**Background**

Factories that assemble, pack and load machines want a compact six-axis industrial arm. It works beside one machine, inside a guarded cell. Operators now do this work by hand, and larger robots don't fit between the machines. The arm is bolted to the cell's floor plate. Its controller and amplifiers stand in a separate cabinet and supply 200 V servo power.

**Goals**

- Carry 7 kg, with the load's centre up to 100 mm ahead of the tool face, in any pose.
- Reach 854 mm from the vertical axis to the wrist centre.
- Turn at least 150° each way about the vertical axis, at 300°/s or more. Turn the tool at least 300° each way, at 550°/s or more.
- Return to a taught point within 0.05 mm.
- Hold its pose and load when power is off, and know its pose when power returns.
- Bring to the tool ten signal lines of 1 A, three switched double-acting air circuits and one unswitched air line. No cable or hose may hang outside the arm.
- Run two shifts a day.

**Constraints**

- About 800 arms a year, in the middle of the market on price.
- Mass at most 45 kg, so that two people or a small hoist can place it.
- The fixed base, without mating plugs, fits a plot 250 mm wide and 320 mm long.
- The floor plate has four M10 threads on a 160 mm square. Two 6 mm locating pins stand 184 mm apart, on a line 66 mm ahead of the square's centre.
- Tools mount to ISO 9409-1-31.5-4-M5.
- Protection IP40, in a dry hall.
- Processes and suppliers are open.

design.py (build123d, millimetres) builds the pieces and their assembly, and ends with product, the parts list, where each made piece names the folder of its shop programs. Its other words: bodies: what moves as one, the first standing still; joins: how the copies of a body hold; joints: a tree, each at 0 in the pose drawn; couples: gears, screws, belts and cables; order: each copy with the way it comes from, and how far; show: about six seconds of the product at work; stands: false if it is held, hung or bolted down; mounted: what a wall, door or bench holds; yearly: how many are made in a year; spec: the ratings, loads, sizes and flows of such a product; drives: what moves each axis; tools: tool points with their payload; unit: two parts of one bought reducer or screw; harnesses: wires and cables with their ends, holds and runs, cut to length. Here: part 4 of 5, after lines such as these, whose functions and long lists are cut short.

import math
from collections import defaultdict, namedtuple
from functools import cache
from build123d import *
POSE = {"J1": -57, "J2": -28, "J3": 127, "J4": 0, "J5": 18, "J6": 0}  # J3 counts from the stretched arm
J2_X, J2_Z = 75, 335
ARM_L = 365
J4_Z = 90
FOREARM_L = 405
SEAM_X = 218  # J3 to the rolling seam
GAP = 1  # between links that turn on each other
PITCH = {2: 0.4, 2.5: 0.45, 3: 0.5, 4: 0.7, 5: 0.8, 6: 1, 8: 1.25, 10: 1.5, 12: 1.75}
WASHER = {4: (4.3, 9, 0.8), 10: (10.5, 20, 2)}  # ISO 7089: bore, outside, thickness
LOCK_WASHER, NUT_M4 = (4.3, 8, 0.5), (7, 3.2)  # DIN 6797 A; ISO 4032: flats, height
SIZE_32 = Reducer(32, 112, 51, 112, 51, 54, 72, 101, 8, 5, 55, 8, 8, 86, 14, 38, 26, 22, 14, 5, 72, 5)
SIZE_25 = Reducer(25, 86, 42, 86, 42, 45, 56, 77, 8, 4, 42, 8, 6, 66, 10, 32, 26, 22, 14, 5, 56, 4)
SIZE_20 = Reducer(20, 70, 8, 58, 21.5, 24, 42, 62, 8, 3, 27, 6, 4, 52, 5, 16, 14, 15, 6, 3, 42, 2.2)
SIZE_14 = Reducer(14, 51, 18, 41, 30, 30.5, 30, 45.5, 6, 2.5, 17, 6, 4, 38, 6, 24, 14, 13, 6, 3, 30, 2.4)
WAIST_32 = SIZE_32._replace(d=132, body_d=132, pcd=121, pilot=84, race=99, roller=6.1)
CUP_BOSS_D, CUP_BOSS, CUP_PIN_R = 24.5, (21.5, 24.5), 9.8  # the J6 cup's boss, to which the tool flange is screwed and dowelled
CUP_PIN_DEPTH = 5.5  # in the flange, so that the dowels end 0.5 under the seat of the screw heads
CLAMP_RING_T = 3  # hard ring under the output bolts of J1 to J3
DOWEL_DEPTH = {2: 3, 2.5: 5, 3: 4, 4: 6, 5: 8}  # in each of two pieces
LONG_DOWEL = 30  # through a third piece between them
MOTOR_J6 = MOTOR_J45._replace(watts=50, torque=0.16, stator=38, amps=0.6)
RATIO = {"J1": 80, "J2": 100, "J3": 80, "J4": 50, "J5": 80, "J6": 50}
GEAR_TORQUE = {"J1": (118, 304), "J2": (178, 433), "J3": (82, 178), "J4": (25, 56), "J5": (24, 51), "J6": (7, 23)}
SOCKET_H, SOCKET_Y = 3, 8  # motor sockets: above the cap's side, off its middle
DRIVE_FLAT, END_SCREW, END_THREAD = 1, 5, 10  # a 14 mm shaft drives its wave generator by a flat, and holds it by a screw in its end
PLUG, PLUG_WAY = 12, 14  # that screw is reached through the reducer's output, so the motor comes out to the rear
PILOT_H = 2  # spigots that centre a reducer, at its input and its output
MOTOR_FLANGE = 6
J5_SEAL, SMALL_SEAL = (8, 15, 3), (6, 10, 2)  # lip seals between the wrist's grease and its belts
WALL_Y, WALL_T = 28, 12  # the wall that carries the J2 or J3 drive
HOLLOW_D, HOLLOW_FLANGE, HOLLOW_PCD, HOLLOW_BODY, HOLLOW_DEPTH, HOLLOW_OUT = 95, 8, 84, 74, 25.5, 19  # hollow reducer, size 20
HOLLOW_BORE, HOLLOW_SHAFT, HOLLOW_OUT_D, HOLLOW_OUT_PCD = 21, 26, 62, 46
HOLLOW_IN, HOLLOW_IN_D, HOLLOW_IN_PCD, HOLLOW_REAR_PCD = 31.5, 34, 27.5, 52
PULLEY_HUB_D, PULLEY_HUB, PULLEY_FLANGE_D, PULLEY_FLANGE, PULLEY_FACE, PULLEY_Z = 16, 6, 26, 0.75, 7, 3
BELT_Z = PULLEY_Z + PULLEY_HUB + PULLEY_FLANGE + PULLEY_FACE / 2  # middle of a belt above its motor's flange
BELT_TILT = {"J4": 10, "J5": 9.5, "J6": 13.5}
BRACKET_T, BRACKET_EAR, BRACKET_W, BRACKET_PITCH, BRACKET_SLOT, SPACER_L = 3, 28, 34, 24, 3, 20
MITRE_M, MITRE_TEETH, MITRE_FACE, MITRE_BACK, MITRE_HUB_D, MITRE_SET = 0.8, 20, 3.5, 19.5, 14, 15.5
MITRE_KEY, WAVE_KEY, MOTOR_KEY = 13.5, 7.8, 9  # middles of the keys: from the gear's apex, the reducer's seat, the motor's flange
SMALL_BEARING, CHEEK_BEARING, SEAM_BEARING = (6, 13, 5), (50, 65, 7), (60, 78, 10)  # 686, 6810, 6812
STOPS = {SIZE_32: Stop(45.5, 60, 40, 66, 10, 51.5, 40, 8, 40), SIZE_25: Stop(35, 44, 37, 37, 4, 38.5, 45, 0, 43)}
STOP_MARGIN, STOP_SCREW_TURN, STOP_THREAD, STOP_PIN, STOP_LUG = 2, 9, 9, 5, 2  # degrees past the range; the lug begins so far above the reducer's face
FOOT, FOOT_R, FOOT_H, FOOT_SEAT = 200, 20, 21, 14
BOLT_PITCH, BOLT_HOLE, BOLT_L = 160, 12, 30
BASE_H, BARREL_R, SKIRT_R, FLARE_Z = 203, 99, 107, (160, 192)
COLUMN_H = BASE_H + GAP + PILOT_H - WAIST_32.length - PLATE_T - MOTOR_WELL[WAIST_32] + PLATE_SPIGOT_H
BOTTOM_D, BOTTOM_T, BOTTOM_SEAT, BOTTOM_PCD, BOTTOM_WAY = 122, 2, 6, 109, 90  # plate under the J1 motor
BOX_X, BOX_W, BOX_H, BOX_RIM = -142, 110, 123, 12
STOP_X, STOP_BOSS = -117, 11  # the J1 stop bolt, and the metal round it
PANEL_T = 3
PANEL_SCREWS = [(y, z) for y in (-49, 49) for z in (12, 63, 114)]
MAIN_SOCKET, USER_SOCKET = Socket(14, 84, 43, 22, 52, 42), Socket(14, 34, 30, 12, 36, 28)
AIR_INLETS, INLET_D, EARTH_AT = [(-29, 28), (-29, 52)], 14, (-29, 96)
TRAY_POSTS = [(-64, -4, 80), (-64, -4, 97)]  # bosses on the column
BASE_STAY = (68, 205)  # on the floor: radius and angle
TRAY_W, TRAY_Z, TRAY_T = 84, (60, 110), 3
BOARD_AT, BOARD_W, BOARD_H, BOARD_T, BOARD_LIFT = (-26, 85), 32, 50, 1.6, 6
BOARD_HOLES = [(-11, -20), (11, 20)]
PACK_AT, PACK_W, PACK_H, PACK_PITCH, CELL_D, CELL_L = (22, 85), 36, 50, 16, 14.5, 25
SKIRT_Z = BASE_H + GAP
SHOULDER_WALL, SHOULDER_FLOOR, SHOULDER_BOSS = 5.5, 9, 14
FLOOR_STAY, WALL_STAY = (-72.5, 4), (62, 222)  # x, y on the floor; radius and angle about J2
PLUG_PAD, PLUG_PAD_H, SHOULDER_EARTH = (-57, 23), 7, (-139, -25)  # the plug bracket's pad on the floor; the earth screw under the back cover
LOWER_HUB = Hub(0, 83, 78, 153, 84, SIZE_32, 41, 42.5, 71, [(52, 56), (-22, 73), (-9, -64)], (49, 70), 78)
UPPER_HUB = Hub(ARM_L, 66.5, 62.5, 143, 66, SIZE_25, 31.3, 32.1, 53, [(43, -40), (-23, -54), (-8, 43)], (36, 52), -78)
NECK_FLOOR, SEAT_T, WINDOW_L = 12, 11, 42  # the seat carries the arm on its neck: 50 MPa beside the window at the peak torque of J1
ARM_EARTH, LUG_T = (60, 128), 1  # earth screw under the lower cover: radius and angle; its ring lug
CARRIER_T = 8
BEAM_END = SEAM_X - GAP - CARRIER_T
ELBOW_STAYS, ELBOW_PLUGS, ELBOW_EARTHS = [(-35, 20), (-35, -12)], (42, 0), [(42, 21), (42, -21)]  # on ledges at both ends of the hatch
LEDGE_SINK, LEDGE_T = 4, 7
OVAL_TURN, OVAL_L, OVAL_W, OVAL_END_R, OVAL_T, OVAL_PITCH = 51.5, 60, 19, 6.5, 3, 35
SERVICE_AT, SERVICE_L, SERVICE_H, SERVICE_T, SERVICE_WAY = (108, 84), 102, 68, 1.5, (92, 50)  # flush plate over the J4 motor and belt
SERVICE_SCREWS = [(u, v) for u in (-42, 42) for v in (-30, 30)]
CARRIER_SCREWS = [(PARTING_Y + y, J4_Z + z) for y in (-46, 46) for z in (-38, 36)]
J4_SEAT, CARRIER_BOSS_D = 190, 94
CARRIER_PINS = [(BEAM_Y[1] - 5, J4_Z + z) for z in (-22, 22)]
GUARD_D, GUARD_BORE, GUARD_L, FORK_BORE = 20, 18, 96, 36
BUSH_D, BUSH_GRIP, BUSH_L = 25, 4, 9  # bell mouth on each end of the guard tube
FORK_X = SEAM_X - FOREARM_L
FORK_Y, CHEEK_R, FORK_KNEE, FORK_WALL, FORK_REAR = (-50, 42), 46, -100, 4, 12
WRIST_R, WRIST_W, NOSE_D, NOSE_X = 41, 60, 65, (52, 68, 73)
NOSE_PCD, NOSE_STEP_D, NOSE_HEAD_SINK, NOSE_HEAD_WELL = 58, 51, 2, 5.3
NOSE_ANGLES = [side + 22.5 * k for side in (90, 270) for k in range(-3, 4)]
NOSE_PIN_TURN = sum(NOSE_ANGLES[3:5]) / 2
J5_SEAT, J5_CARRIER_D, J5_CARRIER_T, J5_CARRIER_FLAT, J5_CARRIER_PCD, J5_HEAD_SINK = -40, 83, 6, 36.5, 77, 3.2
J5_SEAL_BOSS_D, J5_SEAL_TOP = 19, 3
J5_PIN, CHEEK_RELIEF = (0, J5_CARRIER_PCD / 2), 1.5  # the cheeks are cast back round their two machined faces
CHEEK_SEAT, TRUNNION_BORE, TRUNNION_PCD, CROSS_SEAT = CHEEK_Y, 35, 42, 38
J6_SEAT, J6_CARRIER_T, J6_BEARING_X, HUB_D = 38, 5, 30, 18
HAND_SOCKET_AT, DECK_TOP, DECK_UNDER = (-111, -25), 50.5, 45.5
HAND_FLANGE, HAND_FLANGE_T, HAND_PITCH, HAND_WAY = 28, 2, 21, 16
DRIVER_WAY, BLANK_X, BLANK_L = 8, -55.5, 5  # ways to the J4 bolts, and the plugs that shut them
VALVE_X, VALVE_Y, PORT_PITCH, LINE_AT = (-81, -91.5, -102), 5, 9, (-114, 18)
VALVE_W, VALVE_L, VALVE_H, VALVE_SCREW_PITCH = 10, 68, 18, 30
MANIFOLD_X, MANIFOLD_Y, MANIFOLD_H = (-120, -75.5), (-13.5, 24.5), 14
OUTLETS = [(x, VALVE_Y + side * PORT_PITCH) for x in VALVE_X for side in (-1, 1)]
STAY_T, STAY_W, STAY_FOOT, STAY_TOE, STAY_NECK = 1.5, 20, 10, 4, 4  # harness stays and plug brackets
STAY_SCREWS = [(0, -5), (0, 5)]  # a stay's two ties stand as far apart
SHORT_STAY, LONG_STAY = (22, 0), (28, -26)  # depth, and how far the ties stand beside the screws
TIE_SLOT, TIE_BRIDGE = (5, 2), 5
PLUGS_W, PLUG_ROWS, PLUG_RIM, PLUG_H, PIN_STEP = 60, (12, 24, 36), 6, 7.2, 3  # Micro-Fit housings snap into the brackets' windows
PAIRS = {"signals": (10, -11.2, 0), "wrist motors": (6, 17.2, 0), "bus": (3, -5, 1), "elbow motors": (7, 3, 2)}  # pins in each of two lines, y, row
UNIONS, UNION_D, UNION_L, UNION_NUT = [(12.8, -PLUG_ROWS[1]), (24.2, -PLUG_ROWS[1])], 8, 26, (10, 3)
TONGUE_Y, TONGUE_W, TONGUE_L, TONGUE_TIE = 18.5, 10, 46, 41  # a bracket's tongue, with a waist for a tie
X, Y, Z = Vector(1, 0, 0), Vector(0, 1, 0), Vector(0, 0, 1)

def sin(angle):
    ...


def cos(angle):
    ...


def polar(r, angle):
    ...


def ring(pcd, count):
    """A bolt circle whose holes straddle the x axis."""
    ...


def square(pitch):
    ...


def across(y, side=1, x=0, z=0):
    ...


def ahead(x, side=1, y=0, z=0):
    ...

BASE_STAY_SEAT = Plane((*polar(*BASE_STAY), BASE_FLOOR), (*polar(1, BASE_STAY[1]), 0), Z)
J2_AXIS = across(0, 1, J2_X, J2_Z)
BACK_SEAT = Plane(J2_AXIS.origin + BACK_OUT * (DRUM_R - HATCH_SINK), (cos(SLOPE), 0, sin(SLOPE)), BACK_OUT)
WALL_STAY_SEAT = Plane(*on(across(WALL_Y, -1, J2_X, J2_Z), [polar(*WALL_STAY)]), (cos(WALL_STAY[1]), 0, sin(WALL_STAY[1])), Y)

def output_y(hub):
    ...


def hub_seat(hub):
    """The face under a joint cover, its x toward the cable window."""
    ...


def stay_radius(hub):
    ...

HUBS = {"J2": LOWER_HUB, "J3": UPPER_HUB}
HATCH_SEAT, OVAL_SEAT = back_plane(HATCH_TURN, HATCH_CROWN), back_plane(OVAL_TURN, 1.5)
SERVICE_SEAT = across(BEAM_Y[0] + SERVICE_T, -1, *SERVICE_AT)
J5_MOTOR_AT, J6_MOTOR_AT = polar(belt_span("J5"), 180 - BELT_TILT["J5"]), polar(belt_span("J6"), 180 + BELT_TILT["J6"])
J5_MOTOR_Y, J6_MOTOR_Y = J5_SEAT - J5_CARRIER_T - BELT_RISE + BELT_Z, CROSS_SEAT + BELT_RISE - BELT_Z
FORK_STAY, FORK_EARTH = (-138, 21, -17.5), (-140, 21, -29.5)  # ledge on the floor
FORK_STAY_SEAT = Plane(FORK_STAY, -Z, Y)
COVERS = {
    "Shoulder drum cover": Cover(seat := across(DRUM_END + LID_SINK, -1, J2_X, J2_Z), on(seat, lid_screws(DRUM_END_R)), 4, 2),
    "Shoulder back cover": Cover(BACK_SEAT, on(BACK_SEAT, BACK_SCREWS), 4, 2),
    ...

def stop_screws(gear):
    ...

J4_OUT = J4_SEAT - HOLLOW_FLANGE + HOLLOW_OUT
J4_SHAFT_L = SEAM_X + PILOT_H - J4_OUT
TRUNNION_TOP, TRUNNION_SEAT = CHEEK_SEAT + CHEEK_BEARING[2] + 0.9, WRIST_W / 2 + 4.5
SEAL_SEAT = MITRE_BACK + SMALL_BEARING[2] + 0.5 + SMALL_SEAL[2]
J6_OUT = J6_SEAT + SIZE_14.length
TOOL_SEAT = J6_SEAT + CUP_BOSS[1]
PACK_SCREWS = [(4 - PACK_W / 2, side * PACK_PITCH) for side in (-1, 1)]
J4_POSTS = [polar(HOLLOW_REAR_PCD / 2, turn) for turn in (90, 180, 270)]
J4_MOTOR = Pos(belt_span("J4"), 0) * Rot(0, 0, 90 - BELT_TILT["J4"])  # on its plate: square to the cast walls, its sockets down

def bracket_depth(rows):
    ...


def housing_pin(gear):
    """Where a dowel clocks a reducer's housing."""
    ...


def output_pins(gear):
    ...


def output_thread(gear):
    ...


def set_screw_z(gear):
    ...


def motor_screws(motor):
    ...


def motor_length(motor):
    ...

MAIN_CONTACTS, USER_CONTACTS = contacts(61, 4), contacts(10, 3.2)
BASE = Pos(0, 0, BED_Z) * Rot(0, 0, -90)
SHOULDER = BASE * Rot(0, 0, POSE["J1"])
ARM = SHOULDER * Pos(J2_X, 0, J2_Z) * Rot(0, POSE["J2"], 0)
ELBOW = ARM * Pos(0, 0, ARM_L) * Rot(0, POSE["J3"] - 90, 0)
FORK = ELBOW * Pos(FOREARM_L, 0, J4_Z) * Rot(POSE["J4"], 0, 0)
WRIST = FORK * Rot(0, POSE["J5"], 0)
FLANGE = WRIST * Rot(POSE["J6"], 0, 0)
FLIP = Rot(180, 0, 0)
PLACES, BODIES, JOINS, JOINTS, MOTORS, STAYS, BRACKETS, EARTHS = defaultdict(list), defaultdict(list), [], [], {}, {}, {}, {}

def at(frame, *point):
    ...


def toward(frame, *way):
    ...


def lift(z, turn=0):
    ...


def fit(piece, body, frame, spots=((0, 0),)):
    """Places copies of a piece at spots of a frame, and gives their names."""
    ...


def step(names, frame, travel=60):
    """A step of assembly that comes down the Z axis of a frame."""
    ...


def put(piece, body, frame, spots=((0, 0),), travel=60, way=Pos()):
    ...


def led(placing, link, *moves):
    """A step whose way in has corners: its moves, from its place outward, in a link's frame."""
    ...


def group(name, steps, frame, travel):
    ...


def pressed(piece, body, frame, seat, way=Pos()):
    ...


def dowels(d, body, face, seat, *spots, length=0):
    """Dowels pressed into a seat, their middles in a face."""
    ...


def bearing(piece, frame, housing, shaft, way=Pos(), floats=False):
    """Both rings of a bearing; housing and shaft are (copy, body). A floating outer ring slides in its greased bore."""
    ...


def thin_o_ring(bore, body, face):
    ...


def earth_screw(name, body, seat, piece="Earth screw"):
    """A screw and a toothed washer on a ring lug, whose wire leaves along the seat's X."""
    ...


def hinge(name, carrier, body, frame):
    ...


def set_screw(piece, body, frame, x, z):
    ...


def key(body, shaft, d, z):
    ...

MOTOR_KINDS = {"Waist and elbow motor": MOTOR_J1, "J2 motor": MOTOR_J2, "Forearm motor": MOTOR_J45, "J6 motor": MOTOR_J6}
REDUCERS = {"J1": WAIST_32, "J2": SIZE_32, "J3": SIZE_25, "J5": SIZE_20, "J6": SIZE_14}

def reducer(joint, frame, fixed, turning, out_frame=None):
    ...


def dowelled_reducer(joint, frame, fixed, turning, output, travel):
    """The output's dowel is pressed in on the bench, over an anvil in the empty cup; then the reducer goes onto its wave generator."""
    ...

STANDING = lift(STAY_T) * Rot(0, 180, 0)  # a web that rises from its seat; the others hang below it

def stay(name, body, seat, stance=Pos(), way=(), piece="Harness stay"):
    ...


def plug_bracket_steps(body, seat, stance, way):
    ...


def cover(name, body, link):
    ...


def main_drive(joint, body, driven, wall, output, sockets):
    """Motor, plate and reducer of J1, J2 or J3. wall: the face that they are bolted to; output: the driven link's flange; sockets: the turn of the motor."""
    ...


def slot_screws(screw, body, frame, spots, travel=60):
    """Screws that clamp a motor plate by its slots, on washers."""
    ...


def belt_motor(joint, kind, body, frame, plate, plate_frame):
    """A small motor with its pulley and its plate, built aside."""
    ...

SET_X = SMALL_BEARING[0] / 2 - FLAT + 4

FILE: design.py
def base_steps():
    under = BASE * lift(BOTTOM_SEAT) * FLIP
    hinge("J1", "base", "shoulder", BASE * lift(BASE_H - 5))
    return [
        *group("base", [{"put": fit("Base", "base", BASE)}, put("Bottom plate", "base", under), put("Pan screw M4x8", "base", under * lift(BOTTOM_T), ring(BOTTOM_PCD, 4))], BASE, 30),
        *[led(put(piece, "base", BASE * lift(z), [(x, y)]), BASE, (0, 0, 45), (x, y, 0)) for piece, z in (("Washer M10", FOOT_SEAT), ("Cap screw M10x30", FOOT_SEAT + WASHER[10][2])) for x, y in square(BOLT_PITCH)],
        put("Cap screw M8x12", "base", BASE * lift(BASE_H), [(STOP_X, 0)]),
        *stay("base", "base", BASE * BASE_STAY_SEAT.location, STANDING),
        *main_drive("J1", "base", "shoulder", BASE * lift(COLUMN_H), SHOULDER * lift(SKIRT_Z + PILOT_H), 180),
    ]


def shoulder_steps():
    wall, floor = SHOULDER * J2_AXIS.location * lift(WALL_Y), SHOULDER * lift(SKIRT_Z + SHOULDER_FLOOR)
    hinge("J2", "shoulder", "arm", wall * lift(SIZE_32.length))
    return [
        put("Shoulder", "shoulder", SHOULDER),
        led(put("Large clamp ring", "shoulder", SHOULDER * lift(SKIRT_Z + SHOULDER_BOSS)), SHOULDER, (0, 0, 32), (-20, 0, 0), (0, 0, 180)),
        led(put("Cap screw M8x30", "shoulder", SHOULDER * lift(SKIRT_Z + SHOULDER_BOSS + CLAMP_RING_T), ring(SIZE_32.out_pcd, SIZE_32.out_screws)), SHOULDER, (0, 0, 32), (-20, 0, 0), (0, 0, 180)),
        *stay("floor", "shoulder", floor * Pos(*FLOOR_STAY), way=(SHOULDER, (0, 0, 32), (25, 0, 0), (0, 0, 150))),
        *stay("drum", "shoulder", SHOULDER * WALL_STAY_SEAT.location, STANDING),
        *plug_bracket_steps("shoulder", floor * Pos(*PLUG_PAD, PLUG_PAD_H), STANDING, (SHOULDER, (0, 0, 4), (0, -PLUG_PAD[1], 0), (12, 0, 0), (0, 0, 150))),
        *earth_screw("shoulder earth", "shoulder", SHOULDER * BACK_SEAT.location * Pos(*SHOULDER_EARTH, -LEDGE_SINK)),
        *main_drive("J2", "shoulder", "arm", wall, ARM * across(output_y(LOWER_HUB)).location, 180),
    ]


def hub_steps(hub, clamp, screw):
    gear, floor = hub.reducer, ARM * across(output_y(hub) + NECK_FLOOR, 1, 0, hub.z).location
    return [put(clamp, "arm", floor, travel=100), put(screw, "arm", floor * lift(CLAMP_RING_T), ring(gear.out_pcd, gear.out_screws), 100)]


HATCH = ELBOW * HATCH_SEAT.location


def on_ledge(spot, turn=0):
    return HATCH * Pos(*spot) * lift(-LEDGE_SINK, turn)


def arm_steps():
    """The upper arm gets its harness on the bench, with a loop laid in each open hub."""
    wall = ELBOW * across(WALL_Y).location
    hinge("J3", "arm", "elbow", wall * lift(SIZE_25.length))
    lower, upper = [ARM * hub_seat(hub).location * Pos(stay_radius(hub), 0) for hub in HUBS.values()]
    return [
        *group("upper arm", [{"put": fit("Upper arm", "arm", ARM)}, *stay("lower hub", "arm", lower), *stay("upper hub", "arm", upper),
                             *earth_screw("arm earth", "arm", ARM * across(LOWER_HUB.seat, 1, *polar(*ARM_EARTH)).location * Rot(0, 0, 105 - ARM_EARTH[1]))], wall, 90),
        *hub_steps(LOWER_HUB, "Large clamp ring", "Cap screw M8x30"),
        *group("elbow", [{"put": fit("Elbow housing", "elbow", ELBOW)},
                         *main_drive("J3", "elbow", "arm", wall, ARM * across(output_y(UPPER_HUB), 1, 0, ARM_L).location, 0),
                         *stay("elbow", "elbow", on_ledge(ELBOW_STAYS[0], -90)),
                         *stay("forearm", "elbow", on_ledge(ELBOW_STAYS[1], -90), way=(HATCH, (0, 0, 1), (30, 0, 0), (0, 0, 60)), piece="Forearm stay")], wall * FLIP, 70),
        *hub_steps(UPPER_HUB, "Elbow clamp ring", "Cap screw M6x25"),
        *plug_bracket_steps("elbow", on_ledge(ELBOW_PLUGS), Pos(), (HATCH, (0, 0, 1), (-10.5, 0, 0), (0, 0, 70))),
        *earth_screw("elbow earth", "elbow", on_ledge(ELBOW_EARTHS[0], 180)),
    ]


def forearm_steps():
    axis = ELBOW * ahead(0, 1, 0, J4_Z).location
    unit = axis * lift(J4_SEAT - HOLLOW_FLANGE, 180 + BELT_TILT["J4"])
    plate = unit * lift(-HOLLOW_DEPTH - SPACER_L - BRACKET_T)
    pulley = unit * lift(-HOLLOW_IN) * FLIP
    shaft = FORK * ahead(J4_OUT - FOREARM_L).location
    mouth = shaft * lift(J4_SHAFT_L + BUSH_GRIP)
    screws, pins = [[(y, z - J4_Z) for y, z in spots] for spots in (CARRIER_SCREWS, CARRIER_PINS)]
    hinge("J4", "elbow", "fork", axis * lift(J4_OUT))
    hinge("J4 input", "elbow", "J4 input", unit * lift(-HOLLOW_DEPTH / 2))
    JOINS.append(["Guard tube-1", "J4 shaft-1", "glue"])
    motor = belt_motor("J4", "Forearm motor", "elbow", plate * J4_MOTOR, "J4 motor plate", plate)
    return [
        *[pressed("Dowel 4x12", "elbow", axis * Pos(*pin, BEAM_END - 7), "Elbow housing-1") for pin in pins],
        *group("J4 drive", [
            {"put": fit("J4 carrier", "elbow", axis * lift(BEAM_END))},
            *dowels(3, "elbow", unit * lift(HOLLOW_FLANGE) * FLIP, "J4 carrier-1", (HOLLOW_PCD / 2, 0)),
            step(reducer("J4", unit, "elbow", "fork", FORK * ahead(J4_SEAT - HOLLOW_FLANGE - FOREARM_L).location) + fit("J4 reducer input", "J4 input", unit), pulley),
            put("Cap screw M3x16", "elbow", unit * FLIP, ring(HOLLOW_PCD, 12)),
            put("J4 pulley", "J4 input", pulley),
            put("Cap screw M3x12", "J4 input", pulley * lift(PULLEY_FLANGE + PULLEY_FACE), ring(HOLLOW_IN_PCD, 6)),
            put("Standoff M4x20", "elbow", unit * lift(-HOLLOW_DEPTH) * FLIP, J4_POSTS),
            *group("J4 motor", motor, pulley, 60),
            {"put": fit("J4 belt", "elbow", plate * lift(BELT_Z)), "in_place": "wound"},  # endless, looped over the pulleys while the motor is slack
            *slot_screws("Cap screw M4x8", "elbow", plate * FLIP, J4_POSTS, 110),
            *group("J4 shaft", [
                {"put": fit("J4 shaft", "fork", shaft)},
                bearing("Seam bearing", axis * lift(SEAM_X - 2 * GAP - SEAM_BEARING[2]), ("J4 carrier-1", "elbow"), ("J4 shaft-1", "fork"), FLIP, floats=True),
                *dowels(4, "fork", shaft * lift(J4_SHAFT_L / 2), "J4 shaft-1", (HOLLOW_OUT_PCD / 2, 0), length=LONG_DOWEL),
                put("Guard tube", "fork", mouth * lift(-GUARD_L), way=FLIP),
                pressed("Guard bush", "fork", mouth, "Guard tube-1"),
            ], axis, 110),
            pressed("Guard bush", "fork", mouth * lift(-GUARD_L) * FLIP, "Guard tube-1"),
        ], axis, 200),
        put("Cap screw M5x12", "elbow", axis * lift(BEAM_END + CARRIER_T - 5.2), screws),
        step(fit("Fork", "fork", FORK), axis),
        *[led(put("Cap screw M4x35", "fork", FORK * ahead(FORK_X + FORK_REAR).location, [(y, z)]), FORK, (40, 0, 0), (0, -y, 0), (0, 0, -7 - z), (0, -90, 0)) for y, z in ring(HOLLOW_OUT_PCD, 8)],
        *[pressed("Blanking plug", "fork", FORK * ahead(BLANK_X - BLANK_L, -1, *spot).location, "Fork-1", FLIP) for spot in ring(HOLLOW_OUT_PCD, 8)],
        *stay("fork", "fork", FORK * FORK_STAY_SEAT.location),
    ]


def air_steps():
    block, deck = FORK * lift(DECK_UNDER - MANIFOLD_H), FORK * lift(DECK_TOP)
    return [
        *group("valves", [
            {"put": fit("Manifold", "fork", block)},
            put("Set screw M4x4", "fork", block * ahead(MANIFOLD_X[1], 1, VALVE_Y, MANIFOLD_H / 2).location),
            put("Push-in fitting", "fork", block * FLIP, [(LINE_AT[0], -VALVE_Y), (LINE_AT[0], -LINE_AT[1])]),
            put("Valve", "fork", block, [(x, VALVE_Y) for x in VALVE_X], way=FLIP),
            put("Cap screw M2x20", "fork", block * lift(2 - VALVE_H) * FLIP, [(x, side * VALVE_SCREW_PITCH / 2 - VALVE_Y) for x in VALVE_X for side in (-1, 1)]),
        ], FORK * across(0).location, 100),
        put("Air outlet 4", "fork", deck, OUTLETS),
        put("Air outlet 6", "fork", deck, [LINE_AT]),
    ]


def forearm_wiring_steps():
    """The hand socket's lead is drawn out through the deck, and takes the socket there."""
    deck = FORK * lift(DECK_TOP)
    return [
        *earth_screw("forearm earth", "elbow", on_ledge(ELBOW_EARTHS[1], 180)),
        *earth_screw("fork earth", "fork", FORK * Plane(FORK_EARTH, -X, Y).location),
        put("Hand socket", "fork", deck, [HAND_SOCKET_AT]),
        put("Pan screw M3x6", "fork", deck * Pos(*HAND_SOCKET_AT, HAND_FLANGE_T), square(HAND_PITCH)),
        put("Socket cap", "fork", deck, [HAND_SOCKET_AT]),
    ]


def wrist_steps():
    cheek, side, nose, tool = FORK * across(0).location, WRIST * across(0).location, WRIST * ahead(0).location, FLANGE * ahead(0).location
    unit, width = cheek * lift(J5_SEAT), SMALL_BEARING[2]
    j5_shaft, cross = unit * Rot(0, 0, BELT_TILT["J5"]), cheek * Rot(0, 0, -BELT_TILT["J6"])
    j6_shaft = nose * Rot(0, 0, BELT_TILT["J6"] + POSE["J5"] + 180 / MITRE_TEETH)  # its teeth between those of the cross shaft's gear
    hinge("J5", "fork", "wrist", cheek)
    hinge("J6", "wrist", "flange", nose * lift(J6_OUT - 5))
    hinge("J5 input", "fork", "J5 input", unit)
    hinge("J6 input", "wrist", "J6 input", nose * lift(J6_BEARING_X))
    hinge("J6 cross", "wrist", "J6 cross", side * lift(WRIST_W / 2))
    return [
        *group("wrist body", [
            {"put": fit("Wrist body", "wrist", WRIST)},
            *dowels(2.5, "wrist", nose * lift(NOSE_X[0]), "Wrist body-1", polar(NOSE_PCD / 2, NOSE_PIN_TURN)),
        ], FORK * ahead(0).location, 110),
        *group("J5 drive", [
            {"put": fit("J5 carrier", "fork", unit)},
            bearing("Small bearing", unit * lift(-J5_CARRIER_T), ("J5 carrier-1", "fork"), ("Pulley shaft-1", "J5 input"), FLIP),
            pressed("J5 seal", "fork", unit * lift(J5_SEAL_TOP - J5_SEAL[2]), "J5 carrier-1"),
            *dowels(SIZE_20.pin, "fork", unit, "J5 carrier-1", housing_pin(SIZE_20), (J5_PIN[0], -J5_PIN[1])),
            thin_o_ring(SIZE_20.pilot, "fork", unit),
            put("Pulley shaft", "J5 input", j5_shaft * lift(-J5_CARRIER_T), way=FLIP),
            put("J5 wave generator", "J5 input", j5_shaft),
            pressed("Spring pin", "J5 input", j5_shaft * ahead(0, 1, 0, set_screw_z(SIZE_20)).location, "J5 wave generator-1"),
            *dowelled_reducer("J5", unit, "fork", "wrist", side * lift(J5_SEAT + SIZE_20.length), 60),
            put("Cap screw M3x10", "fork", unit * lift(J5_HEAD_SINK - J5_CARRIER_T) * FLIP, ring(SIZE_20.pcd, SIZE_20.screws)),
            bearing("Small bearing", unit * lift(SIZE_20.length - width), ("J5 reducer output-1", "wrist"), ("Pulley shaft-1", "J5 input"), floats=True),
        ], unit * FLIP, 60),
        put("Cap screw M3x12", "fork", unit * lift(-J5_CARRIER_T) * FLIP, ring(J5_CARRIER_PCD, 4)),
        put("Cap screw M4x10", "wrist", side * lift(J5_SEAT + SIZE_20.length + 4), ring(SIZE_20.out_pcd, SIZE_20.out_screws), 80),
        *group("trunnion", [
            {"put": fit("Trunnion", "wrist", side)},
            bearing("Cheek bearing", cheek * lift(CHEEK_SEAT), ("Fork-1", "fork"), ("Trunnion-1", "wrist"), FLIP, floats=True),
            thin_o_ring(TRUNNION_BORE, "wrist", side * lift(WRIST_W / 2) * FLIP),
            pressed("Small seal", "wrist", side * lift(SEAL_SEAT) * FLIP, "Trunnion-1"),
            bearing("Small bearing", side * lift(MITRE_BACK), ("Trunnion-1", "wrist"), ("Cross shaft-1", "J6 cross"), FLIP),
            *group("cross shaft", [
                {"put": fit("Cross shaft", "J6 cross", cross * lift(CROSS_SEAT) * FLIP)},
                bearing("Small bearing", side * lift(CROSS_SEAT - width), ("Trunnion-1", "wrist"), ("Cross shaft-1", "J6 cross"), FLIP, floats=True),
            ], side, 60),
            key("J6 cross", cross, SMALL_BEARING[0], MITRE_KEY),
            put("Mitre gear", "J6 cross", cross, way=FLIP),
            set_screw("Set screw M3x4", "J6 cross", cross, SET_X, MITRE_SET),
        ], side, 60),
        put("Cap screw M3x10", "wrist", side * lift(TRUNNION_SEAT), ring(TRUNNION_PCD, 4)),
        *group("nose", [
            {"put": fit("J6 carrier", "wrist", nose)},
            pressed("Small seal", "wrist", nose * lift(SEAL_SEAT) * FLIP, "J6 carrier-1"),
            thin_o_ring(SIZE_14.pilot, "wrist", nose * lift(J6_SEAT)),
            bearing("Small bearing", nose * lift(MITRE_BACK), ("J6 carrier-1", "wrist"), ("J6 shaft-1", "J6 input"), FLIP),
            *group("J6 shaft", [
                {"put": fit("J6 shaft", "J6 input", j6_shaft)},
                bearing("Small bearing", nose * lift(J6_BEARING_X), ("J6 carrier-1", "wrist"), ("J6 shaft-1", "J6 input"), FLIP, floats=True),
            ], nose, 60),
            *[key("J6 input", j6_shaft, SMALL_BEARING[0], z) for z in (MITRE_KEY, J6_SEAT + WAVE_KEY)],
            put("Mitre gear", "J6 input", j6_shaft, way=FLIP),
            set_screw("Set screw M3x4", "J6 input", j6_shaft, SET_X, MITRE_SET),
            put("J6 wave generator", "J6 input", j6_shaft * lift(J6_SEAT)),
            set_screw("Set screw M3x4", "J6 input", j6_shaft * lift(J6_SEAT), SET_X, set_screw_z(SIZE_14)),
            *group("J6 reducer", [
                {"put": fit("Tool flange", "flange", tool)},
                *dowels(SIZE_14.pin, "flange", tool * lift(TOOL_SEAT + CUP_PIN_DEPTH - DOWEL_DEPTH[SIZE_14.pin]) * FLIP, "Tool flange-1", *output_pins(SIZE_14)),
                step(reducer("J6", nose * lift(J6_SEAT), "wrist", "flange", tool * lift(J6_SEAT)), nose * FLIP),
                put("Cap screw M4x10", "flange", tool * lift(J6_SEAT + CUP_BOSS[0]) * FLIP, ring(SIZE_14.out_pcd, SIZE_14.out_screws)),
                *dowels(2, "wrist", nose * lift(J6_SEAT + SIZE_14.flange), "J6 reducer housing-1", housing_pin(SIZE_14)),
            ], nose, 60),
            put("Nose ring", "wrist", nose),
            put("Cap screw M2.5x25", "wrist", nose * lift(J6_SEAT - J6_CARRIER_T / 2) * FLIP, ring(SIZE_14.pcd, SIZE_14.screws)),
            pressed("Flange seal", "wrist", nose * lift(NOSE_X[2]) * FLIP, "Nose ring-1", FLIP),
            thin_o_ring(SIZE_14.d, "wrist", nose * lift(NOSE_X[0]) * FLIP),
        ], nose, 70),
        put("Cap screw M2.5x20", "wrist", nose * lift(NOSE_X[1] - NOSE_HEAD_SINK), [polar(NOSE_PCD / 2, turn) for turn in NOSE_ANGLES]),
    ]


def wrist_motor_steps():
    j5, j6 = FORK * across(J5_MOTOR_Y, -1, *J5_MOTOR_AT).location, FORK * across(J6_MOTOR_Y, 1, *J6_MOTOR_AT).location * Rot(0, 0, 180)
    slots, steps = [(-BRACKET_EAR, side * BRACKET_PITCH / 2) for side in (-1, 1)], []
    for joint, kind, seat, turn, plate, y, tilt in (("J5", "Forearm motor", j5, -90, j5 * lift(BRACKET_T) * FLIP, J5_MOTOR_Y - BELT_Z, 1), ("J6", "J6 motor", j6, 0, j6, J6_MOTOR_Y + BELT_Z, -1)):
        steps += [*group(joint + " motor", belt_motor(joint, kind, "fork", seat * Rot(0, 0, turn), "Wrist motor plate", plate), seat, 120),
                  {"put": fit(joint + " belt", "fork", FORK * across(y).location * Rot(0, 0, 180 + tilt * BELT_TILT[joint])), "in_place": "wound"},  # looped on as at J4
                  *slot_screws("Cap screw M4x10", "fork", seat * lift(BRACKET_T), slots)]
    return steps


def battery_steps():
    tray_x = TRAY_POSTS[0][0] - TRAY_T
    rear, board, pack = [BASE * ahead(tray_x, -1, *spot).location for spot in ((0, 0), BOARD_AT, PACK_AT)]
    return [
        *group("battery tray", [
            {"put": fit("Battery tray", "base", BASE * ahead(tray_x).location)},
            put("Standoff M3x6", "base", board, BOARD_HOLES),
            put("Battery board", "base", board * lift(BOARD_LIFT)),
            put("Pan screw M3x5", "base", board * lift(BOARD_LIFT + BOARD_T), BOARD_HOLES),
            step(fit("Battery holder", "base", pack) + fit("Cell", "base", pack * ahead(4 - CELL_L / 2, 1, 0, 2 + CELL_D / 2).location, [(k * PACK_PITCH, 0) for k in (-1, 0, 1)]), pack),
            put("Pan screw M3x5", "base", pack * lift(2), PACK_SCREWS),
        ], rear, 100),
        put("Pan screw M4x10", "base", rear, [(y, -z) for _, y, z in TRAY_POSTS], 100),
    ]


def panel_steps():
    outside, inside = BASE * ahead(BOX_X - PANEL_T, -1).location, BASE * ahead(BOX_X).location
    steps = [{"put": fit("Connector panel", "base", inside * lift(-PANEL_T))}]
    for piece, socket in (("Main socket", MAIN_SOCKET), ("User socket", USER_SOCKET)):
        seat = outside * Pos(socket.y, -socket.z)
        steps += [put(piece, "base", seat), put("Pan screw M3x6", "base", seat * lift(3), square(socket.pitch))]
    steps += [put("Air inlet", "base", outside, [(y, -z) for y, z in AIR_INLETS]), put("Air inlet nut", "base", inside, AIR_INLETS),
              *earth_screw("earth", "base", inside * Pos(*EARTH_AT) * Rot(0, 0, -90), "Earth stud")]
    stud, heights = outside * Pos(EARTH_AT[0], -EARTH_AT[1]), {"Lock washer": LOCK_WASHER[2], "Earth nut": NUT_M4[1], "Washer M4": WASHER[4][2]}
    for piece in ("Lock washer", "Earth nut", "Washer M4", "Washer M4", "Lock washer", "Earth nut"):  # the site's earth lug goes between the plain washers
        steps.append(put(piece, "base", stud))
        stud *= lift(heights[piece])
    return [*group("panel", steps, outside, 45), put("Pan screw M4x10", "base", outside, [(y, -z) for y, z in PANEL_SCREWS])]


ORDER = [*base_steps(), *shoulder_steps(), *arm_steps(), *forearm_steps(), *air_steps(), *wrist_steps(), *wrist_motor_steps(), *forearm_wiring_steps(), *battery_steps(), *panel_steps(),
         *cover("Shoulder drum cover", "shoulder", SHOULDER), *cover("Shoulder back cover", "shoulder", SHOULDER), *cover("Lower arm cover", "arm", ARM), *cover("Upper arm cover", "arm", ARM),
         *cover("Elbow drum cover", "elbow", ELBOW), *cover("Elbow cover", "elbow", ELBOW), *cover("Right fork cover", "fork", FORK), *cover("Left fork cover", "fork", FORK),
         put("Service plate", "elbow", ELBOW * SERVICE_SEAT.location), put("Pan screw M3x6", "elbow", ELBOW * SERVICE_SEAT.location * lift(SERVICE_T), SERVICE_SCREWS),
         put("Oval pad", "elbow", ELBOW * OVAL_SEAT.location), put("Pan screw M4x8", "elbow", ELBOW * OVAL_SEAT.location * lift(OVAL_T), [(0, -OVAL_PITCH / 2), (0, OVAL_PITCH / 2)])]


# ================================================================ wiring
# The controller stands in a cabinet of its own; all wires end at the base's two sockets.
#   200 V three-phase, one servo driver a motor: J1 and J3 2.6 A, J2 4.2 A, J4 and J5 1 A, J6 0.6 A; the drivers cut off at three times that.
#   Earth: a wire to each motor, and one to a screw of its own in the panel, the shoulder, the upper arm, the elbow and the fork; 0.08 ohm to the fork.
#   24 V, 1.8 A, from the brake outputs: the six spring brakes, 0.3 A each.
#   24 V, 0.1 A, from the hand outputs: the six coils of the three valves.
#   5 V, 0.5 A, for the six absolute encoders: a sense pair holds it at the battery board, and 4.8 V reach J6.
#   The twisted, screened RS-485 pair: one line through that board and the encoders, terminated in the controller and in the J6 encoder.
#   The screen has a pin in every plug, and is earthed at the controller.
#   3.6 V, 0.3 mA, from the battery pack: keeps the encoders' turn counts while the controller is off. A new pack goes on the spare header first.
#   Ten user lines of 1 A run from the user socket to the hand socket.
#   The stop button and the gate stop all axes under power (category 1; J1, stretched and at full speed, in 0.35 s and 65 degrees), then open the
#   controller's two contactors, and the brakes close. Without power, rest contacts short every motor (dynamic brake): that helps the
#   brakes to stop a moving axis, and lets an axis whose brake is released sink only slowly.
#   The controller slows each axis before the end of its range; the hard stops only catch jogging and that sinking.
# Zero: J1 and J5 against their stops; J2 and J3 in the middle of their range, by a pin through the lug into the reducer; J4 at 0, by a pin in its notch; J6 by a jig on the flange.
# Three harnesses part at plug brackets under the shoulder's back cover and the elbow cover; the forearm comes off whole for a new J4 belt.
# The wires are fine-stranded. They roll round J1, J2 and J3 in a greased spiral wrap, which takes the rub of the cast walls, and each loop is laid while its ring is still open.
# J4 twists 288 mm of them (660 degrees a metre; the screened pair bears 820) and 450 mm of each hose (420 of 450), between ties that keep the twist off plugs and fittings.
BUNDLE_D = {"base": 12.7, "floor": 12.7, "drum": 12, "lower hub": 12, "upper hub": 12, "elbow": 12, "forearm": 6.7, "fork": 9.5}  # at each stay
HOSE_D, PAIR_D, SHORT_BUNDLE_D = 4, 2.2, 8
J1_LOOP, J2_LOOP, J3_LOOP = 245, 320, 285  # degrees that both legs of a rolling loop cover together
BUS = [("+5V", "red", 0.07), ("GND", "black", 0.07), ("SD_P", "blue", 0.005), ("SD_N", "white", 0.005), ("SCREEN", "grey", 0), ("VBAT", "orange", 0.00005)]  # amps for one encoder
BUS_GAUGE = {"+5V": 22, "GND": 22, "VBAT": 28}  # single wires beside the screened pair


def ties(name, sense, after=None, lean=(0, 0)):
    """The two ties on a stay: the first away from the joint, the second toward it. The bundle lies on the foot's side of the web in the shoulder and the hubs.
    lean: the slope at which it leaves for the joint, across the web and toward the foot."""
    copy, frame, _ = STAYS[name]
    (depth, aside), reach = LONG_STAY if name == "forearm" else SHORT_STAY, BUNDLE_D[name] / 2 + 0.2
    x = STAY_T + reach - STAY_FOOT if name in ("floor", "drum", "lower hub", "upper hub") else -reach - STAY_FOOT
    return {name + suffix: {"tie": copy, "at": at(frame, x + min(lean[0], 0) * (y - STAY_SCREWS[0][1]), aside + sense * y, TIE_BRIDGE / 2 - depth + lean[1] * y), "along": toward(frame, lean[0], sense, lean[1]), **({"after": after} if after else {})}
            for suffix, (_, y) in zip((" rear", ""), STAY_SCREWS)}


def tongue_tie(body, side):
    copy, frame, rows, _, screw = BRACKETS[body]
    z = -bracket_depth(rows) - 2.5 * STAY_T + side * (STAY_T + SHORT_BUNDLE_D) / 2
    return {"tie": copy, "at": at(frame, -STAY_FOOT - TONGUE_TIE, TONGUE_Y, z), "along": toward(frame, 1, 0, 0)}


def end(copy, by, frame, point, out, row=(0, 1, 0), **more):
    return {"on": copy, "by": by, "at": at(frame, *point), "out": toward(frame, *out), "row": toward(frame, *row), **more}


def crimp_contacts(piece, spots, z):
    frame = PLACES[piece][0]
    return end(piece + "-1", "ferrule", frame, (0, 0, z), (0, 0, -1), pins={str(k + 1): at(frame, *spot, z) for k, spot in enumerate(spots)})


def earth_lugs(*names):
    return {name: end(EARTHS[name][0], "ring M4", EARTHS[name][1], (0, 0, 0), (1, 0, 0), (0, 0, 1)) for name in names}


def motor_plugs(joint, **more):
    motor, frame, _, cap, _ = MOTORS[joint]
    return {f"{joint} {name}": end(cap, plug, frame, (motor.square / 2 + SOCKET_H, y, motor.socket - motor_length(motor)), (1, 0, 0), keyed="the length of its lead, and a numbered sleeve", **more)
            for name, plug, y in (("power", "Micro-Fit 2x3", -SOCKET_Y), ("encoder", "JST PHD 2x6", SOCKET_Y))}


def bracket_ends(body, side, other, **more):
    """The plugs and hose ends on one side of a bracket."""
    copy, frame, rows, unions, _ = BRACKETS[body]
    x, out = STAY_T / 2 - STAY_FOOT, (side, 0, 0)
    return {**{f"{body} {name}": end(copy, f"Micro-Fit 2x{pins}", frame, (x, y, -PLUG_ROWS[row]), out, mates=f"{other}.{body} {name}", keyed="its window, and a numbered sleeve", **more)
               for name, (pins, y, row) in PAIRS.items() if row < rows},
            **{f"{body} air {k}": end(union, "fitting", frame, (x + side * UNION_L / 2, *spot), out, **more) for k, (union, spot) in enumerate(zip(unions, UNIONS), 1)}}


def way(link, *points):
    return [at(link, *point) for point in points]

def rolling_loop(place, first, second, arc, sense):
    """Points of a U that lies round an axis; first and second are its legs (angle, radius, height)."""
    bend = (first[0] + second[0] + sense * arc) / 2
    legs = [[place(start + (bend - start) * k / steps, r, h) for k in range(1, steps + 1)] for start, r, h in (first, second) for steps in [math.ceil(abs(bend - start) / 35)]]
    r, rise = (first[1] + second[1]) / 2, (second[2] - first[2]) / 2
    crown = [place(bend + sense * math.degrees(abs(rise) * sin(turn) / r), r, first[2] + rise * (1 - cos(turn))) for turn in (45, 90, 135)]
    return legs[0] + crown + legs[1][::-1]


def about_j1(turn, r, z):
    return at(BASE, *polar(r, turn), z)


def about_j2(turn, r, y):
    return at(SHOULDER, J2_X + r * cos(turn), y, J2_Z + r * sin(turn))


def about_j3(turn, r, y):
    return at(ARM, r * cos(turn), y, ARM_L + r * sin(turn))


def flex(gauge, colour):
    return f"AWG{gauge} PTFE flex {colour}"


# A feed is a net, the pin at which it ends, its wire and its amps.
def motor_feeds(joint):
    motor = MOTORS[joint][0]
    gauge = 20 if motor.amps > 3 else 22 if motor.amps > 1 else 26
    return [*[(f"{joint} {phase}", f"{joint} power.{pin}", flex(gauge, colour), motor.amps) for pin, (phase, colour) in enumerate(zip("UVW", ("red", "white", "black")), 1)],
            ("PE", f"{joint} power.4", flex(gauge, "green-yellow"), 0),
            *[(f"{joint} brake {pole}", f"{joint} power.{pin}", flex(28, "yellow"), 0.3) for pole, pin in (("24V", 5), ("0V", 6)) if motor.brake]]


def earth_feed(name, gauge):
    return "PE", name + ".1", flex(gauge, "green-yellow"), 0


COIL_FEEDS = [(f"valve {k} {coil}", f"valve {k}.{pin}", flex(28, "violet"), 0.03) for k in (1, 2, 3) for pin, coil in enumerate(("A", "24V", "B"), 1)]
USER_FEEDS = [(f"user {pin}", f"hand.{pin}", flex(28, "grey"), 1) for pin in range(1, len(USER_CONTACTS) + 1)]
PAIR_FEEDS = {"elbow motors": [*motor_feeds("J3"), *motor_feeds("J4"), earth_feed("arm earth", 20), earth_feed("elbow earth", 18)],
              "wrist motors": motor_feeds("J5") + motor_feeds("J6"), "signals": COIL_FEEDS + USER_FEEDS}
PINNED = [(f"{pair}.{pin}", pair != "elbow motors", feed) for pair, feeds in PAIR_FEEDS.items() for pin, feed in enumerate(feeds, 1)]  # pin, whether it goes on to the forearm, feed


def base_wires():
    """In the main socket the bus has the middle pins, with its sense pair, the earths and the 24 V lines between it and the phases."""
    onward = [(net, "shoulder " + pin, *rest) for pin, _, (net, _, *rest) in PINNED]
    feeds = [("SENSE_P>+5V", "bus in.6", flex(28, "red"), 0), ("SENSE_N>GND", "bus in.7", flex(28, "black"), 0), earth_feed("earth", 18), earth_feed("shoulder earth", 20),
             *motor_feeds("J1"), *motor_feeds("J2"), *onward[:-len(USER_FEEDS)]]
    return [[net, f"{socket}.{pin}", *rest] for socket, first, lines in (("main", len(BUS), sorted(feeds, key=lambda feed: feed[-1])), ("user", 1, onward[-len(USER_FEEDS):]))
            for pin, (net, *rest) in enumerate(lines, first)]


def arm_wires():
    return [[net, "shoulder " + pin, "elbow " + pin if onward else last, *rest] for pin, onward, (net, last, *rest) in PINNED]


def forearm_wires():
    return [[net, "elbow " + pin, *rest] for pin, onward, (net, *rest) in PINNED if onward] + [["PE", "forearm earth.1", *earth_feed("fork earth", 18)[1:]]]


def conductors(wires, bus, hoses):
    """Adds the encoder bus (from, to, encoders beyond) and the two air lines to a harness's wires."""
    cables = [{"kind": "PU hose 4x2.5", "d": HOSE_D, "from": f"{hoses[0]} {k}", "to": f"{hoses[1]} {k}"} for k in (1, 2)]
    for source, target, encoders in bus:
        first = len(BUS) * source.endswith("encoder")
        cores = [[net, str(first + pin), str(pin), colour, round(amps * encoders, 5)] for pin, (net, colour, amps) in enumerate(BUS[:-1] if source == "main" else BUS, 1)]
        wires += [[net, f"{source}.{a}", f"{target}.{b}", flex(BUS_GAUGE[net], colour), amps] for net, a, b, colour, amps in cores if net in BUS_GAUGE]
        cables += [{"kind": "3x0.08 screened torsion robot cable", "d": PAIR_D, "from": source, "to": target, "cores": [core for core in cores if core[0] not in BUS_GAUGE]}]  # the third core is the drain
    return {"wires": wires, "cables": cables}


def covered(cover, *runs):
    return [{"via": run, "cover": cover} for run in runs]


def between_ties(*names):
    return [[name, STAY_SCREWS[1][1] - STAY_SCREWS[0][1], name + " rear"] for name in names]


def leads(*runs):
    """Leads of several wires are twisted."""
    return [run if any(word in run[0] + run[-1] for word in ("air ", "earth", "bus", "encoder")) else {"via": run, "cover": "twisted"} for run in runs]


def base_runs():
    loop = rolling_loop(about_j1, (BASE_STAY[1] + 4, 82, 48), (181 + POSE["J1"], 77, 184), J1_LOOP, 1)
    rise = (-86, 26, 208)  # through the shoulder's slot
    return covered("spiral", ["base", 585, *loop, "floor"], *between_ties("base", "floor")) + covered(
        "braid", ["floor rear", 146, *way(SHOULDER, (-80, 21, 196), rise, (-78, 34, 235), (-58, 39, 266)), "tongue"],
    ) + leads(
        ["main", 135, *way(BASE, (-112, 28, 80), (-110, 30, 54), (-98, 4, 40)), "base rear"],  # those from the panel have slack, so that it can be laid aside to change the cells
        ["user", 130, *way(BASE, (-114, 24, 28), (-98, 38, 22), (-84, 20, 22), (-88, -6, 30)), "base rear"],
        ["main", 80, *way(BASE, (-118, 4, 80), (-124, -22, 70)), "earth"],
        ["main", 160, *way(BASE, (-114, 28, 98), (-114, 8, 110), (-118, -30, 108)), "bus in"],
        ["bus out", 142, *way(BASE, (-108, -28, 72), (-118, -12, 60), (-100, 2, 60), (-62, -6, 48)), "J1 encoder"],
        ["J1 encoder", 87, *way(BASE, (-62, 2, 43), (-82, -4, 44)), "base rear"],
        ["main", 188, *way(BASE, (-110, 36, 84), (-100, 38, 52), (-75, 22, 48), (-56, 12, 45)), "J1 power"],
        *[[f"air in {k}", 170, *way(BASE, (-112, -16, z), (-116, 12, z), (-98, 32, z / 2 + 20), (-80, 16, 40), (-86, -12, 37)), "base rear"] for k, (_, z) in enumerate(AIR_INLETS, 1)],
        *[["floor rear", length, *way(SHOULDER, rise, (-82, 23 + y / 2, 212 + PLUG_ROWS[row])), "shoulder " + name]
          for name, length in (("signals", 74), ("wrist motors", 70), ("elbow motors", 100)) for _, y, row in [PAIRS[name]]],
        ["tongue", 100, *way(SHOULDER, (-45, 38, 272), (-64, 26, 264), (-80, 19, 250)), "shoulder bus"],
        *[["floor rear", 85, *way(SHOULDER, (-84 - 3 * k, 25, 206), (-84, 27 + y / 2, 232)), f"shoulder air {k}"] for k, (y, _) in enumerate(UNIONS, 1)],
        ["floor rear", 148, *way(SHOULDER, rise, (-84, 14, 235), (-62, -12, 262), (-48, -20, 284)), "shoulder earth"],
        *[["tongue", 160 + lead, *way(SHOULDER, (6, 26, 278), (6, -30, 300 + lead), (14, -68, 322 + lead)), "J2 " + plug] for plug, lead in (("power", 0), ("encoder", 12))])


def arm_runs():
    j2 = rolling_loop(about_j2, (WALL_STAY[1] - 4, 66, 56), (LOWER_HUB.mouth - 4 - POSE["J2"], 70, 133), J2_LOOP, -1)
    j3 = rolling_loop(about_j3, (UPPER_HUB.mouth + 5, 54, 123), (-145 - POSE["J3"], 53, 50), J3_LOOP, 1)
    return covered("spiral", ["drum", 500, *j2, "lower hub"], ["upper hub", 462, *j3, *way(ELBOW, (-28, 48, 45), (-6, 38, 63)), "elbow"],
                   *between_ties("drum", "lower hub", "upper hub", "elbow")) + covered(
        "braid",
        ["fan", 85, *way(SHOULDER, (44, 46, 246), (50, 49, 268)), "drum rear"],
        ["lower hub rear", 270, *way(ARM, (-22, 130, 105), (-22, 125, 200), (-20, 123, 280)), "upper hub rear"],
        ["elbow rear", 95, *way(ELBOW, (50, 31, 80), (72, 22, 56)), "branch"],
    ) + leads(
        *[["shoulder " + name, 65 if name in PAIRS else 54, "fan"] for name in (*PAIRS, "air 1", "air 2")],
        ["lower hub rear", 60, *way(ARM, (-4, 136, 72), (-3, 144, 66), (-5, 156, 62)), "arm earth"],
        ["elbow rear", 70, *way(HATCH, (-4, 30, -14)), "elbow earth"],
        *[["branch", length, at(ELBOW, *point), name]
          for name, length, *point in (("J3 power", 90, 60, -42, 12), ("J3 encoder", 105, 60, -42, 0), ("J4 power", 75, 58, -38, 34), ("J4 encoder", 65, 56, -22, 34))],
        *[["elbow rear", length, *way(HATCH, (30, 40, -22), (58, 36, -8 - PLUG_ROWS[row]), (64, y / 2 + 16, -4 - PLUG_ROWS[row])), "elbow " + name]
          for (name, (_, y, row)), length in zip(PAIRS.items(), (150, 130))],
        ["J4 encoder", 135, *way(HATCH, (-2, -6, -72), (25, 6, -66), (54, 6, -52), (62, 0, -36)), "elbow bus"],
        *[["elbow rear", 150, *way(HATCH, (30, 48, -28), (56, y / 2 + 36, -29), (66, y / 2 + 24, -28)), f"elbow air {k}"] for k, (y, _) in enumerate(UNIONS, 1)])


def forearm_runs():
    turn = [(-48, -24, -22), (-76, -24, -29), (-86, -12, -31)]  # behind the forearm stay
    return [
        ["forearm", 288, *way(ELBOW, (115, 2, J4_Z), (SEAM_X + 10, 2, J4_Z)), "fork"],
        ["tongue", 450, *way(ELBOW, (4, 11, 50), (-26, 8, 35), (-39, -8, 24), (-26, -26, 35), (10, -20, 50), (60, -7, 70), (120, -3, J4_Z - 3), (SEAM_X + 10, -3, J4_Z - 3)), "fork"],
        *between_ties("forearm", "fork"),
    ] + leads(
        *[["elbow " + name, 150, *way(HATCH, (-12, y / 4 - 14, -8 - PLUG_ROWS[row] / 1.5), *turn), "forearm rear"] for name, (_, y, row) in PAIRS.items() if row < 2],
        ["forearm earth", 150, *way(HATCH, (-8, -24, -12), *turn), "forearm rear"],
        *[[f"elbow air {k}", 31, "tongue"] for k in (1, 2)],
        *[["fork rear", length, *way(FORK, (-117, 14, -2), (-123, 31, -16)), "J5 " + plug] for plug, length in (("power", 90), ("encoder", 78))],
        ["fork rear", 80, *way(FORK, (-119, -10, -6), (-138, -28, -28)), "J6 power"],
        ["J5 encoder", 140, *way(FORK, (-158, 30, -24), (-160, 0, -30), (-146, -32, -20)), "J6 encoder"],
        ["fork rear", 100, *way(FORK, (-119, -7, -10), (-134, -4, -28), (-160, 8, -30)), "fork earth"],
        *[["fork rear", 76 - 6 * k, *way(FORK, (-112, 8, 0), (x - 5, 24, 3)), f"valve {k}"] for k, x in enumerate(VALVE_X, 1)],
        ["fork rear", 135, *way(FORK, (-100, -2, 8), (-78, -16, 6), (-92, -34, 4), (-110, -28, 14)), "hand"],
        ["fork rear", 33, "air out 1"],
        ["fork rear", 150, *way(FORK, (-100, 1, 0), (-84, -13, 1), (-100, -27, 0), (-113, -12, -3), (-114, 8, -3)), "air out 2"])


SHOULDER_PLUGGED = BRACKETS["shoulder"][-1]
HARNESSES = [
    {"name": "Base", "after": "Cap screw M5x60-1",
     "ends": {"main": crimp_contacts("Main socket", MAIN_CONTACTS, -8), "user": crimp_contacts("User socket", USER_CONTACTS, -8), **earth_lugs("earth", "shoulder earth"),
              **{name: {"board": "Battery board-1", "ref": ref, "after": "@battery tray"} for name, ref in (("bus in", "J1"), ("bus out", "J2"))},
              **{f"air in {k}": end(f"Air inlet-{k}", "fitting", frame, (0, 0, -12), (0, 0, -1)) for k, frame in enumerate(PLACES["Air inlet"], 1)},
              **motor_plugs("J1"), **motor_plugs("J2", after="@J2 drive"), **bracket_ends("shoulder", 1, "Arm", after=SHOULDER_PLUGGED)},
     "holds": {**ties("base", 1, lean=(0, -0.2)), **ties("floor", -1, STAYS["floor"][-1], (0.12, -0.1)), "tongue": tongue_tie("shoulder", -1) | {"after": SHOULDER_PLUGGED}},
     "runs": base_runs(),
     **conductors(base_wires(), [("main", "bus in", 6), ("bus out", "J1 encoder", 6), ("J1 encoder", "J2 encoder", 5), ("J2 encoder", "shoulder bus", 4)], ("air in", "shoulder air"))},
    {"name": "Arm", "after": EARTHS["arm earth"][0],
     "ends": {**bracket_ends("shoulder", -1, "Base", after="@upper arm"), **bracket_ends("elbow", 1, "Forearm"), **earth_lugs("arm earth", "elbow earth"),
              **motor_plugs("J3", after="@elbow"), **motor_plugs("J4", after="@J4 drive")},
     "holds": {"fan": {"at": at(SHOULDER, 16, 42, 238), "along": toward(SHOULDER, 1, 0.1, 0), "body": "shoulder"},
               "branch": {"at": at(ELBOW, 72, 4, 38), "along": toward(ELBOW, -0.2, -1, -0.5), "body": "elbow"},
               **ties("drum", 1, "@upper arm"), **ties("lower hub", 1), **ties("upper hub", -1), **ties("elbow", -1, "@elbow", (-0.15, 0))},
     "runs": arm_runs(),
     **conductors(arm_wires(), [("shoulder bus", "J3 encoder", 4), ("J3 encoder", "J4 encoder", 3), ("J4 encoder", "elbow bus", 2)], ("shoulder air", "elbow air"))},
    {"name": "Forearm", "after": "J6 belt-1",
     "ends": {**bracket_ends("elbow", -1, "Arm"), "hand": crimp_contacts("Hand socket", USER_CONTACTS, -9), **earth_lugs("forearm earth", "fork earth"), **motor_plugs("J5"), **motor_plugs("J6"),
              **{f"valve {k}": end(f"Valve-{k}", "JST PH 3", frame, (0, VALVE_L / 2 - 6, -VALVE_H), (0, 0, -1), (1, 0, 0), keyed="a numbered sleeve") for k, frame in enumerate(PLACES["Valve"], 1)},
              **{f"air out {k}": end(f"Push-in fitting-{k}", "fitting", frame, (0, 0, 16), (0, 0, 1)) for k, frame in enumerate(PLACES["Push-in fitting"], 1)}},
     "holds": {**ties("forearm", 1), **ties("fork", 1), "tongue": tongue_tie("elbow", 1)},
     "runs": forearm_runs(),
     **conductors(forearm_wires(), [("elbow bus", "J5 encoder", 2), ("J5 encoder", "J6 encoder", 1)], ("elbow air", "air out"))},
    {"name": "Battery", "after": "@battery tray",
     "ends": {"pack": end("Battery holder-1", "lead", PLACES["Battery holder"][0], (2.5 - CELL_L / 2, 0, 8), (-1, 0, 0), pitch=2), "board": {"board": "Battery board-1", "ref": "J4"}},
     "runs": [{"via": ["pack", 50, at(BASE, -90, -4, 92), "board"], "cover": "twisted"}],
     "wires": [["BAT", "pack.1", "board.1", "AWG26 red", 0.001], ["GND", "pack.2", "board.2", "AWG26 black", 0.001]]},
]


# ================================================================ pieces
WHITE, BLUE, COVER_WHITE = "#f1f1f3 paint", "#0b4a9c paint", "#f1f1f3 plastic"
MADE = {
    "Base": ("aluminium A356", BLUE),
    **{name: ("aluminium A356", WHITE) for name in ("Shoulder", "Upper arm", "Elbow housing", "Fork", "Wrist body")},  # the foundry tempers all castings to T6, which is no step here
    **{name: ("ABS", COVER_WHITE) for name in COVERS},
    "J4 carrier": ("aluminium 6061-T6", WHITE),
    **{name: ("aluminium 6061-T6", "aluminium") for name in ("Waist motor plate", "Large motor plate", "Elbow motor plate", "J4 pulley", "J5 carrier", "Trunnion", "J6 carrier", "Manifold")},
    **{name: ("aluminium 5052-H32", "aluminium") for name in ("Oval pad", "Wrist motor plate", "J4 motor plate")},
    **{name: ("steel C45", "bright steel") for name in ("J4 shaft", "Pulley shaft", "Cross shaft", "J6 shaft")},
    **{name: ("wear steel 450 HB", "blackened steel") for name in ("Large clamp ring", "Elbow clamp ring")},
    **{name: ("alloy steel 42CrMo4", "blackened steel") for name in ("Nose ring", "Tool flange", "J2 stop", "J3 stop")},
    **{name: ("steel DC01", "zinc steel") for name in ("Connector panel", "Bottom plate", "Battery tray", "Harness stay", "Forearm stay", "Shoulder plug bracket", "Elbow plug bracket")},
    "Guard tube": ("stainless steel 304", "stainless steel"),
    "Service plate": ("aluminium 5052-H32", WHITE),
    "Battery board": ("FR4", "green plastic"),
    **{name: ("acetal (POM)", "white plastic") for name in ("Guard bush", "J2 stop guard", "J3 stop guard")},
    **{name: ("rubber", "#c98a2b rubber") for name in ("Stop buffer", "Elbow stop buffer")},  # urethane rubber, 95 Shore A
}


def threads(d, spots, z0, z1, male=False, pitch=None):
    return [{"male": male, "d": d, "pitch": pitch or PITCH[d], "from": [*spot, z0], "to": [*spot, z1]} for spot in spots]


def cross_thread(d, r0, r1, z):
    return [{"male": False, "d": d, "pitch": PITCH[d], "from": [r1, 0, z], "to": [r0, 0, z]}]


def unit(name, material, finish, grams, tapped=(), **more):
    return {"bought": name, "material": material, "finish": finish, "grams": round(grams, 1), **({"threads": tapped} if tapped else {}), **more}


def motor_pieces():
    grams = {"Waist and elbow motor": 1650, "J2 motor": 2050, "Forearm motor": 620, "J6 motor": 520}
    pieces = {}
    for kind, m in MOTOR_KINDS.items():
        name = f"AC servo motor 200 V {m.watts} W, {m.torque} N m, flange {m.square}, absolute encoder" + ", 24 V spring brake" * bool(m.brake) + ", short shaft with keyway, tapped flange" * (m.square == 40)
        name += ", with bus terminator" * (m == MOTOR_J6)
        pieces[kind + " stator"] = unit(name, "steel", "black paint", grams[kind] * (0.48 if m.brake else 0.73), threads(m.screw, motor_screws(m), 0, -MOTOR_FLANGE) * (m.square == 40))
        pieces[kind + " rotor"] = unit(name, "steel", "bright steel", grams[kind] * 0.2, threads(END_SCREW, CENTRE, m.shaft_l, m.shaft_l - END_THREAD) * (m.square > 40))
        pieces[kind + " encoder"] = unit(name, "PBT-GF30", "#e8e6df plastic", grams[kind] * 0.07)
        if m.brake:
            pieces[kind + " brake"] = unit(name, "steel", "dark grey paint", grams[kind] * 0.25)
    return pieces


def reducer_pieces():
    grams = {WAIST_32: (2950, 950, 500), SIZE_32: (1800, 570, 500), SIZE_25: (840, 290, 230), SIZE_20: (205, 85, 80), SIZE_14: (165, 30, 42)}
    pieces = {}
    for joint, g in REDUCERS.items():
        kind = {"J1": "cup", "J5": "short cup"}.get(joint, "high-torque cup")
        name = f"strain wave reducer, {kind} unit {g.size} with crossed roller bearing, {RATIO[joint]} to 1, {GEAR_TORQUE[joint][0]} N m" + ", 650 N m tilting" * (g == WAIST_32)
        housing = threads(g.screw, stop_screws(g), g.flange, g.flange - STOP_THREAD) if g in STOPS else threads(g.screw, ring(g.pcd, g.screws), 0, g.flange) * (g == SIZE_20)
        output = threads(g.out_screw, ring(g.out_pcd, g.out_screws), g.length, g.length - output_thread(g)) * (g != SIZE_14) + threads(PLUG, CENTRE, g.length, g.cup) * (g.size > 20)
        pieces[joint + " reducer housing"] = unit(name, "alloy steel", "grey steel", grams[g][0], housing)
        pieces[joint + " reducer output"] = unit(name, "bearing steel", "bright steel", grams[g][1], output)
        pieces[joint + " wave generator"] = unit(name, "alloy steel", "bright steel", grams[g][2], cross_thread(3, g.bore / 2, g.hub_d / 2, set_screw_z(g)) * (g == SIZE_14))
    name = "strain wave reducer 20 with hollow input and tapped rear cover, 50 to 1, 25 N m"
    pieces["J4 reducer housing"] = unit(name, "alloy steel", "grey steel", 950, threads(4, J4_POSTS, -HOLLOW_DEPTH, 9.5 - HOLLOW_DEPTH))
    pieces["J4 reducer output"] = unit(name, "bearing steel", "bright steel", 290, threads(4, ring(HOLLOW_OUT_PCD, 8), HOLLOW_OUT, HOLLOW_OUT - 7.5))
    pieces["J4 reducer input"] = unit(name, "alloy steel", "bright steel", 130, threads(3, ring(HOLLOW_IN_PCD, 6), -HOLLOW_IN, 5.2 - HOLLOW_IN))
    return pieces


def screw_pieces():
    """Cap screws are 12.9. They, the set screws and the screws of stays and brackets go in with thread locker, which also seals the plugs of reducers and manifold."""
    standards = {"Cap screw": ("ISO4762", "blackened steel"), "Pan screw": ("ISO7045", "stainless steel"), "Set screw": ("ISO4026", "blackened steel")}
    pieces = {name: {"bought": f"{standards[name[:9]][0]} {name[10:]}", "finish": standards[name[:9]][1]} for name in PLACES if name[:9] in standards}
    for name in ("Cap screw M10x30", "Cap screw M8x12"):
        pieces[name]["finish"] = "zinc steel"
    return pieces


def dowel_pieces():
    sizes = [name[6:].split("x") for name in PLACES if name.startswith("Dowel")]
    return {f"Dowel {d}x{length}": unit(f"hardened dowel pin {d} m6 x {length}, steel, ISO 8734", "bearing steel", "bright steel", 0.0062 * float(d) ** 2 * int(length)) for d, length in sizes}


CENTRE = [(0, 0)]
FLOOR_BOLTS = [f"Cap screw M10x30-{k}" for k in (1, 2, 3, 4)]
PIECES = {
    **{name: {"folder": name.lower().replace(" ", "_"), "material": material, "finish": finish} for name, (material, finish) in MADE.items()},
    **motor_pieces(), **reducer_pieces(), **screw_pieces(), **dowel_pieces(),
    **{f"Small bearing {part} ring": unit("sealed ball bearing 686-2RS, 6 x 13 x 5", "bearing steel", "bright steel", 1.3) for part in ("inner", "outer")},
    **{f"Cheek bearing {part} ring": unit("thin section ball bearing 6810-2RS, 50 x 65 x 7", "bearing steel", "bright steel", 26) for part in ("inner", "outer")},
    **{f"Seam bearing {part} ring": unit("thin section ball bearing 6812-2RS, 60 x 78 x 10", "bearing steel", "bright steel", 52) for part in ("inner", "outer")},
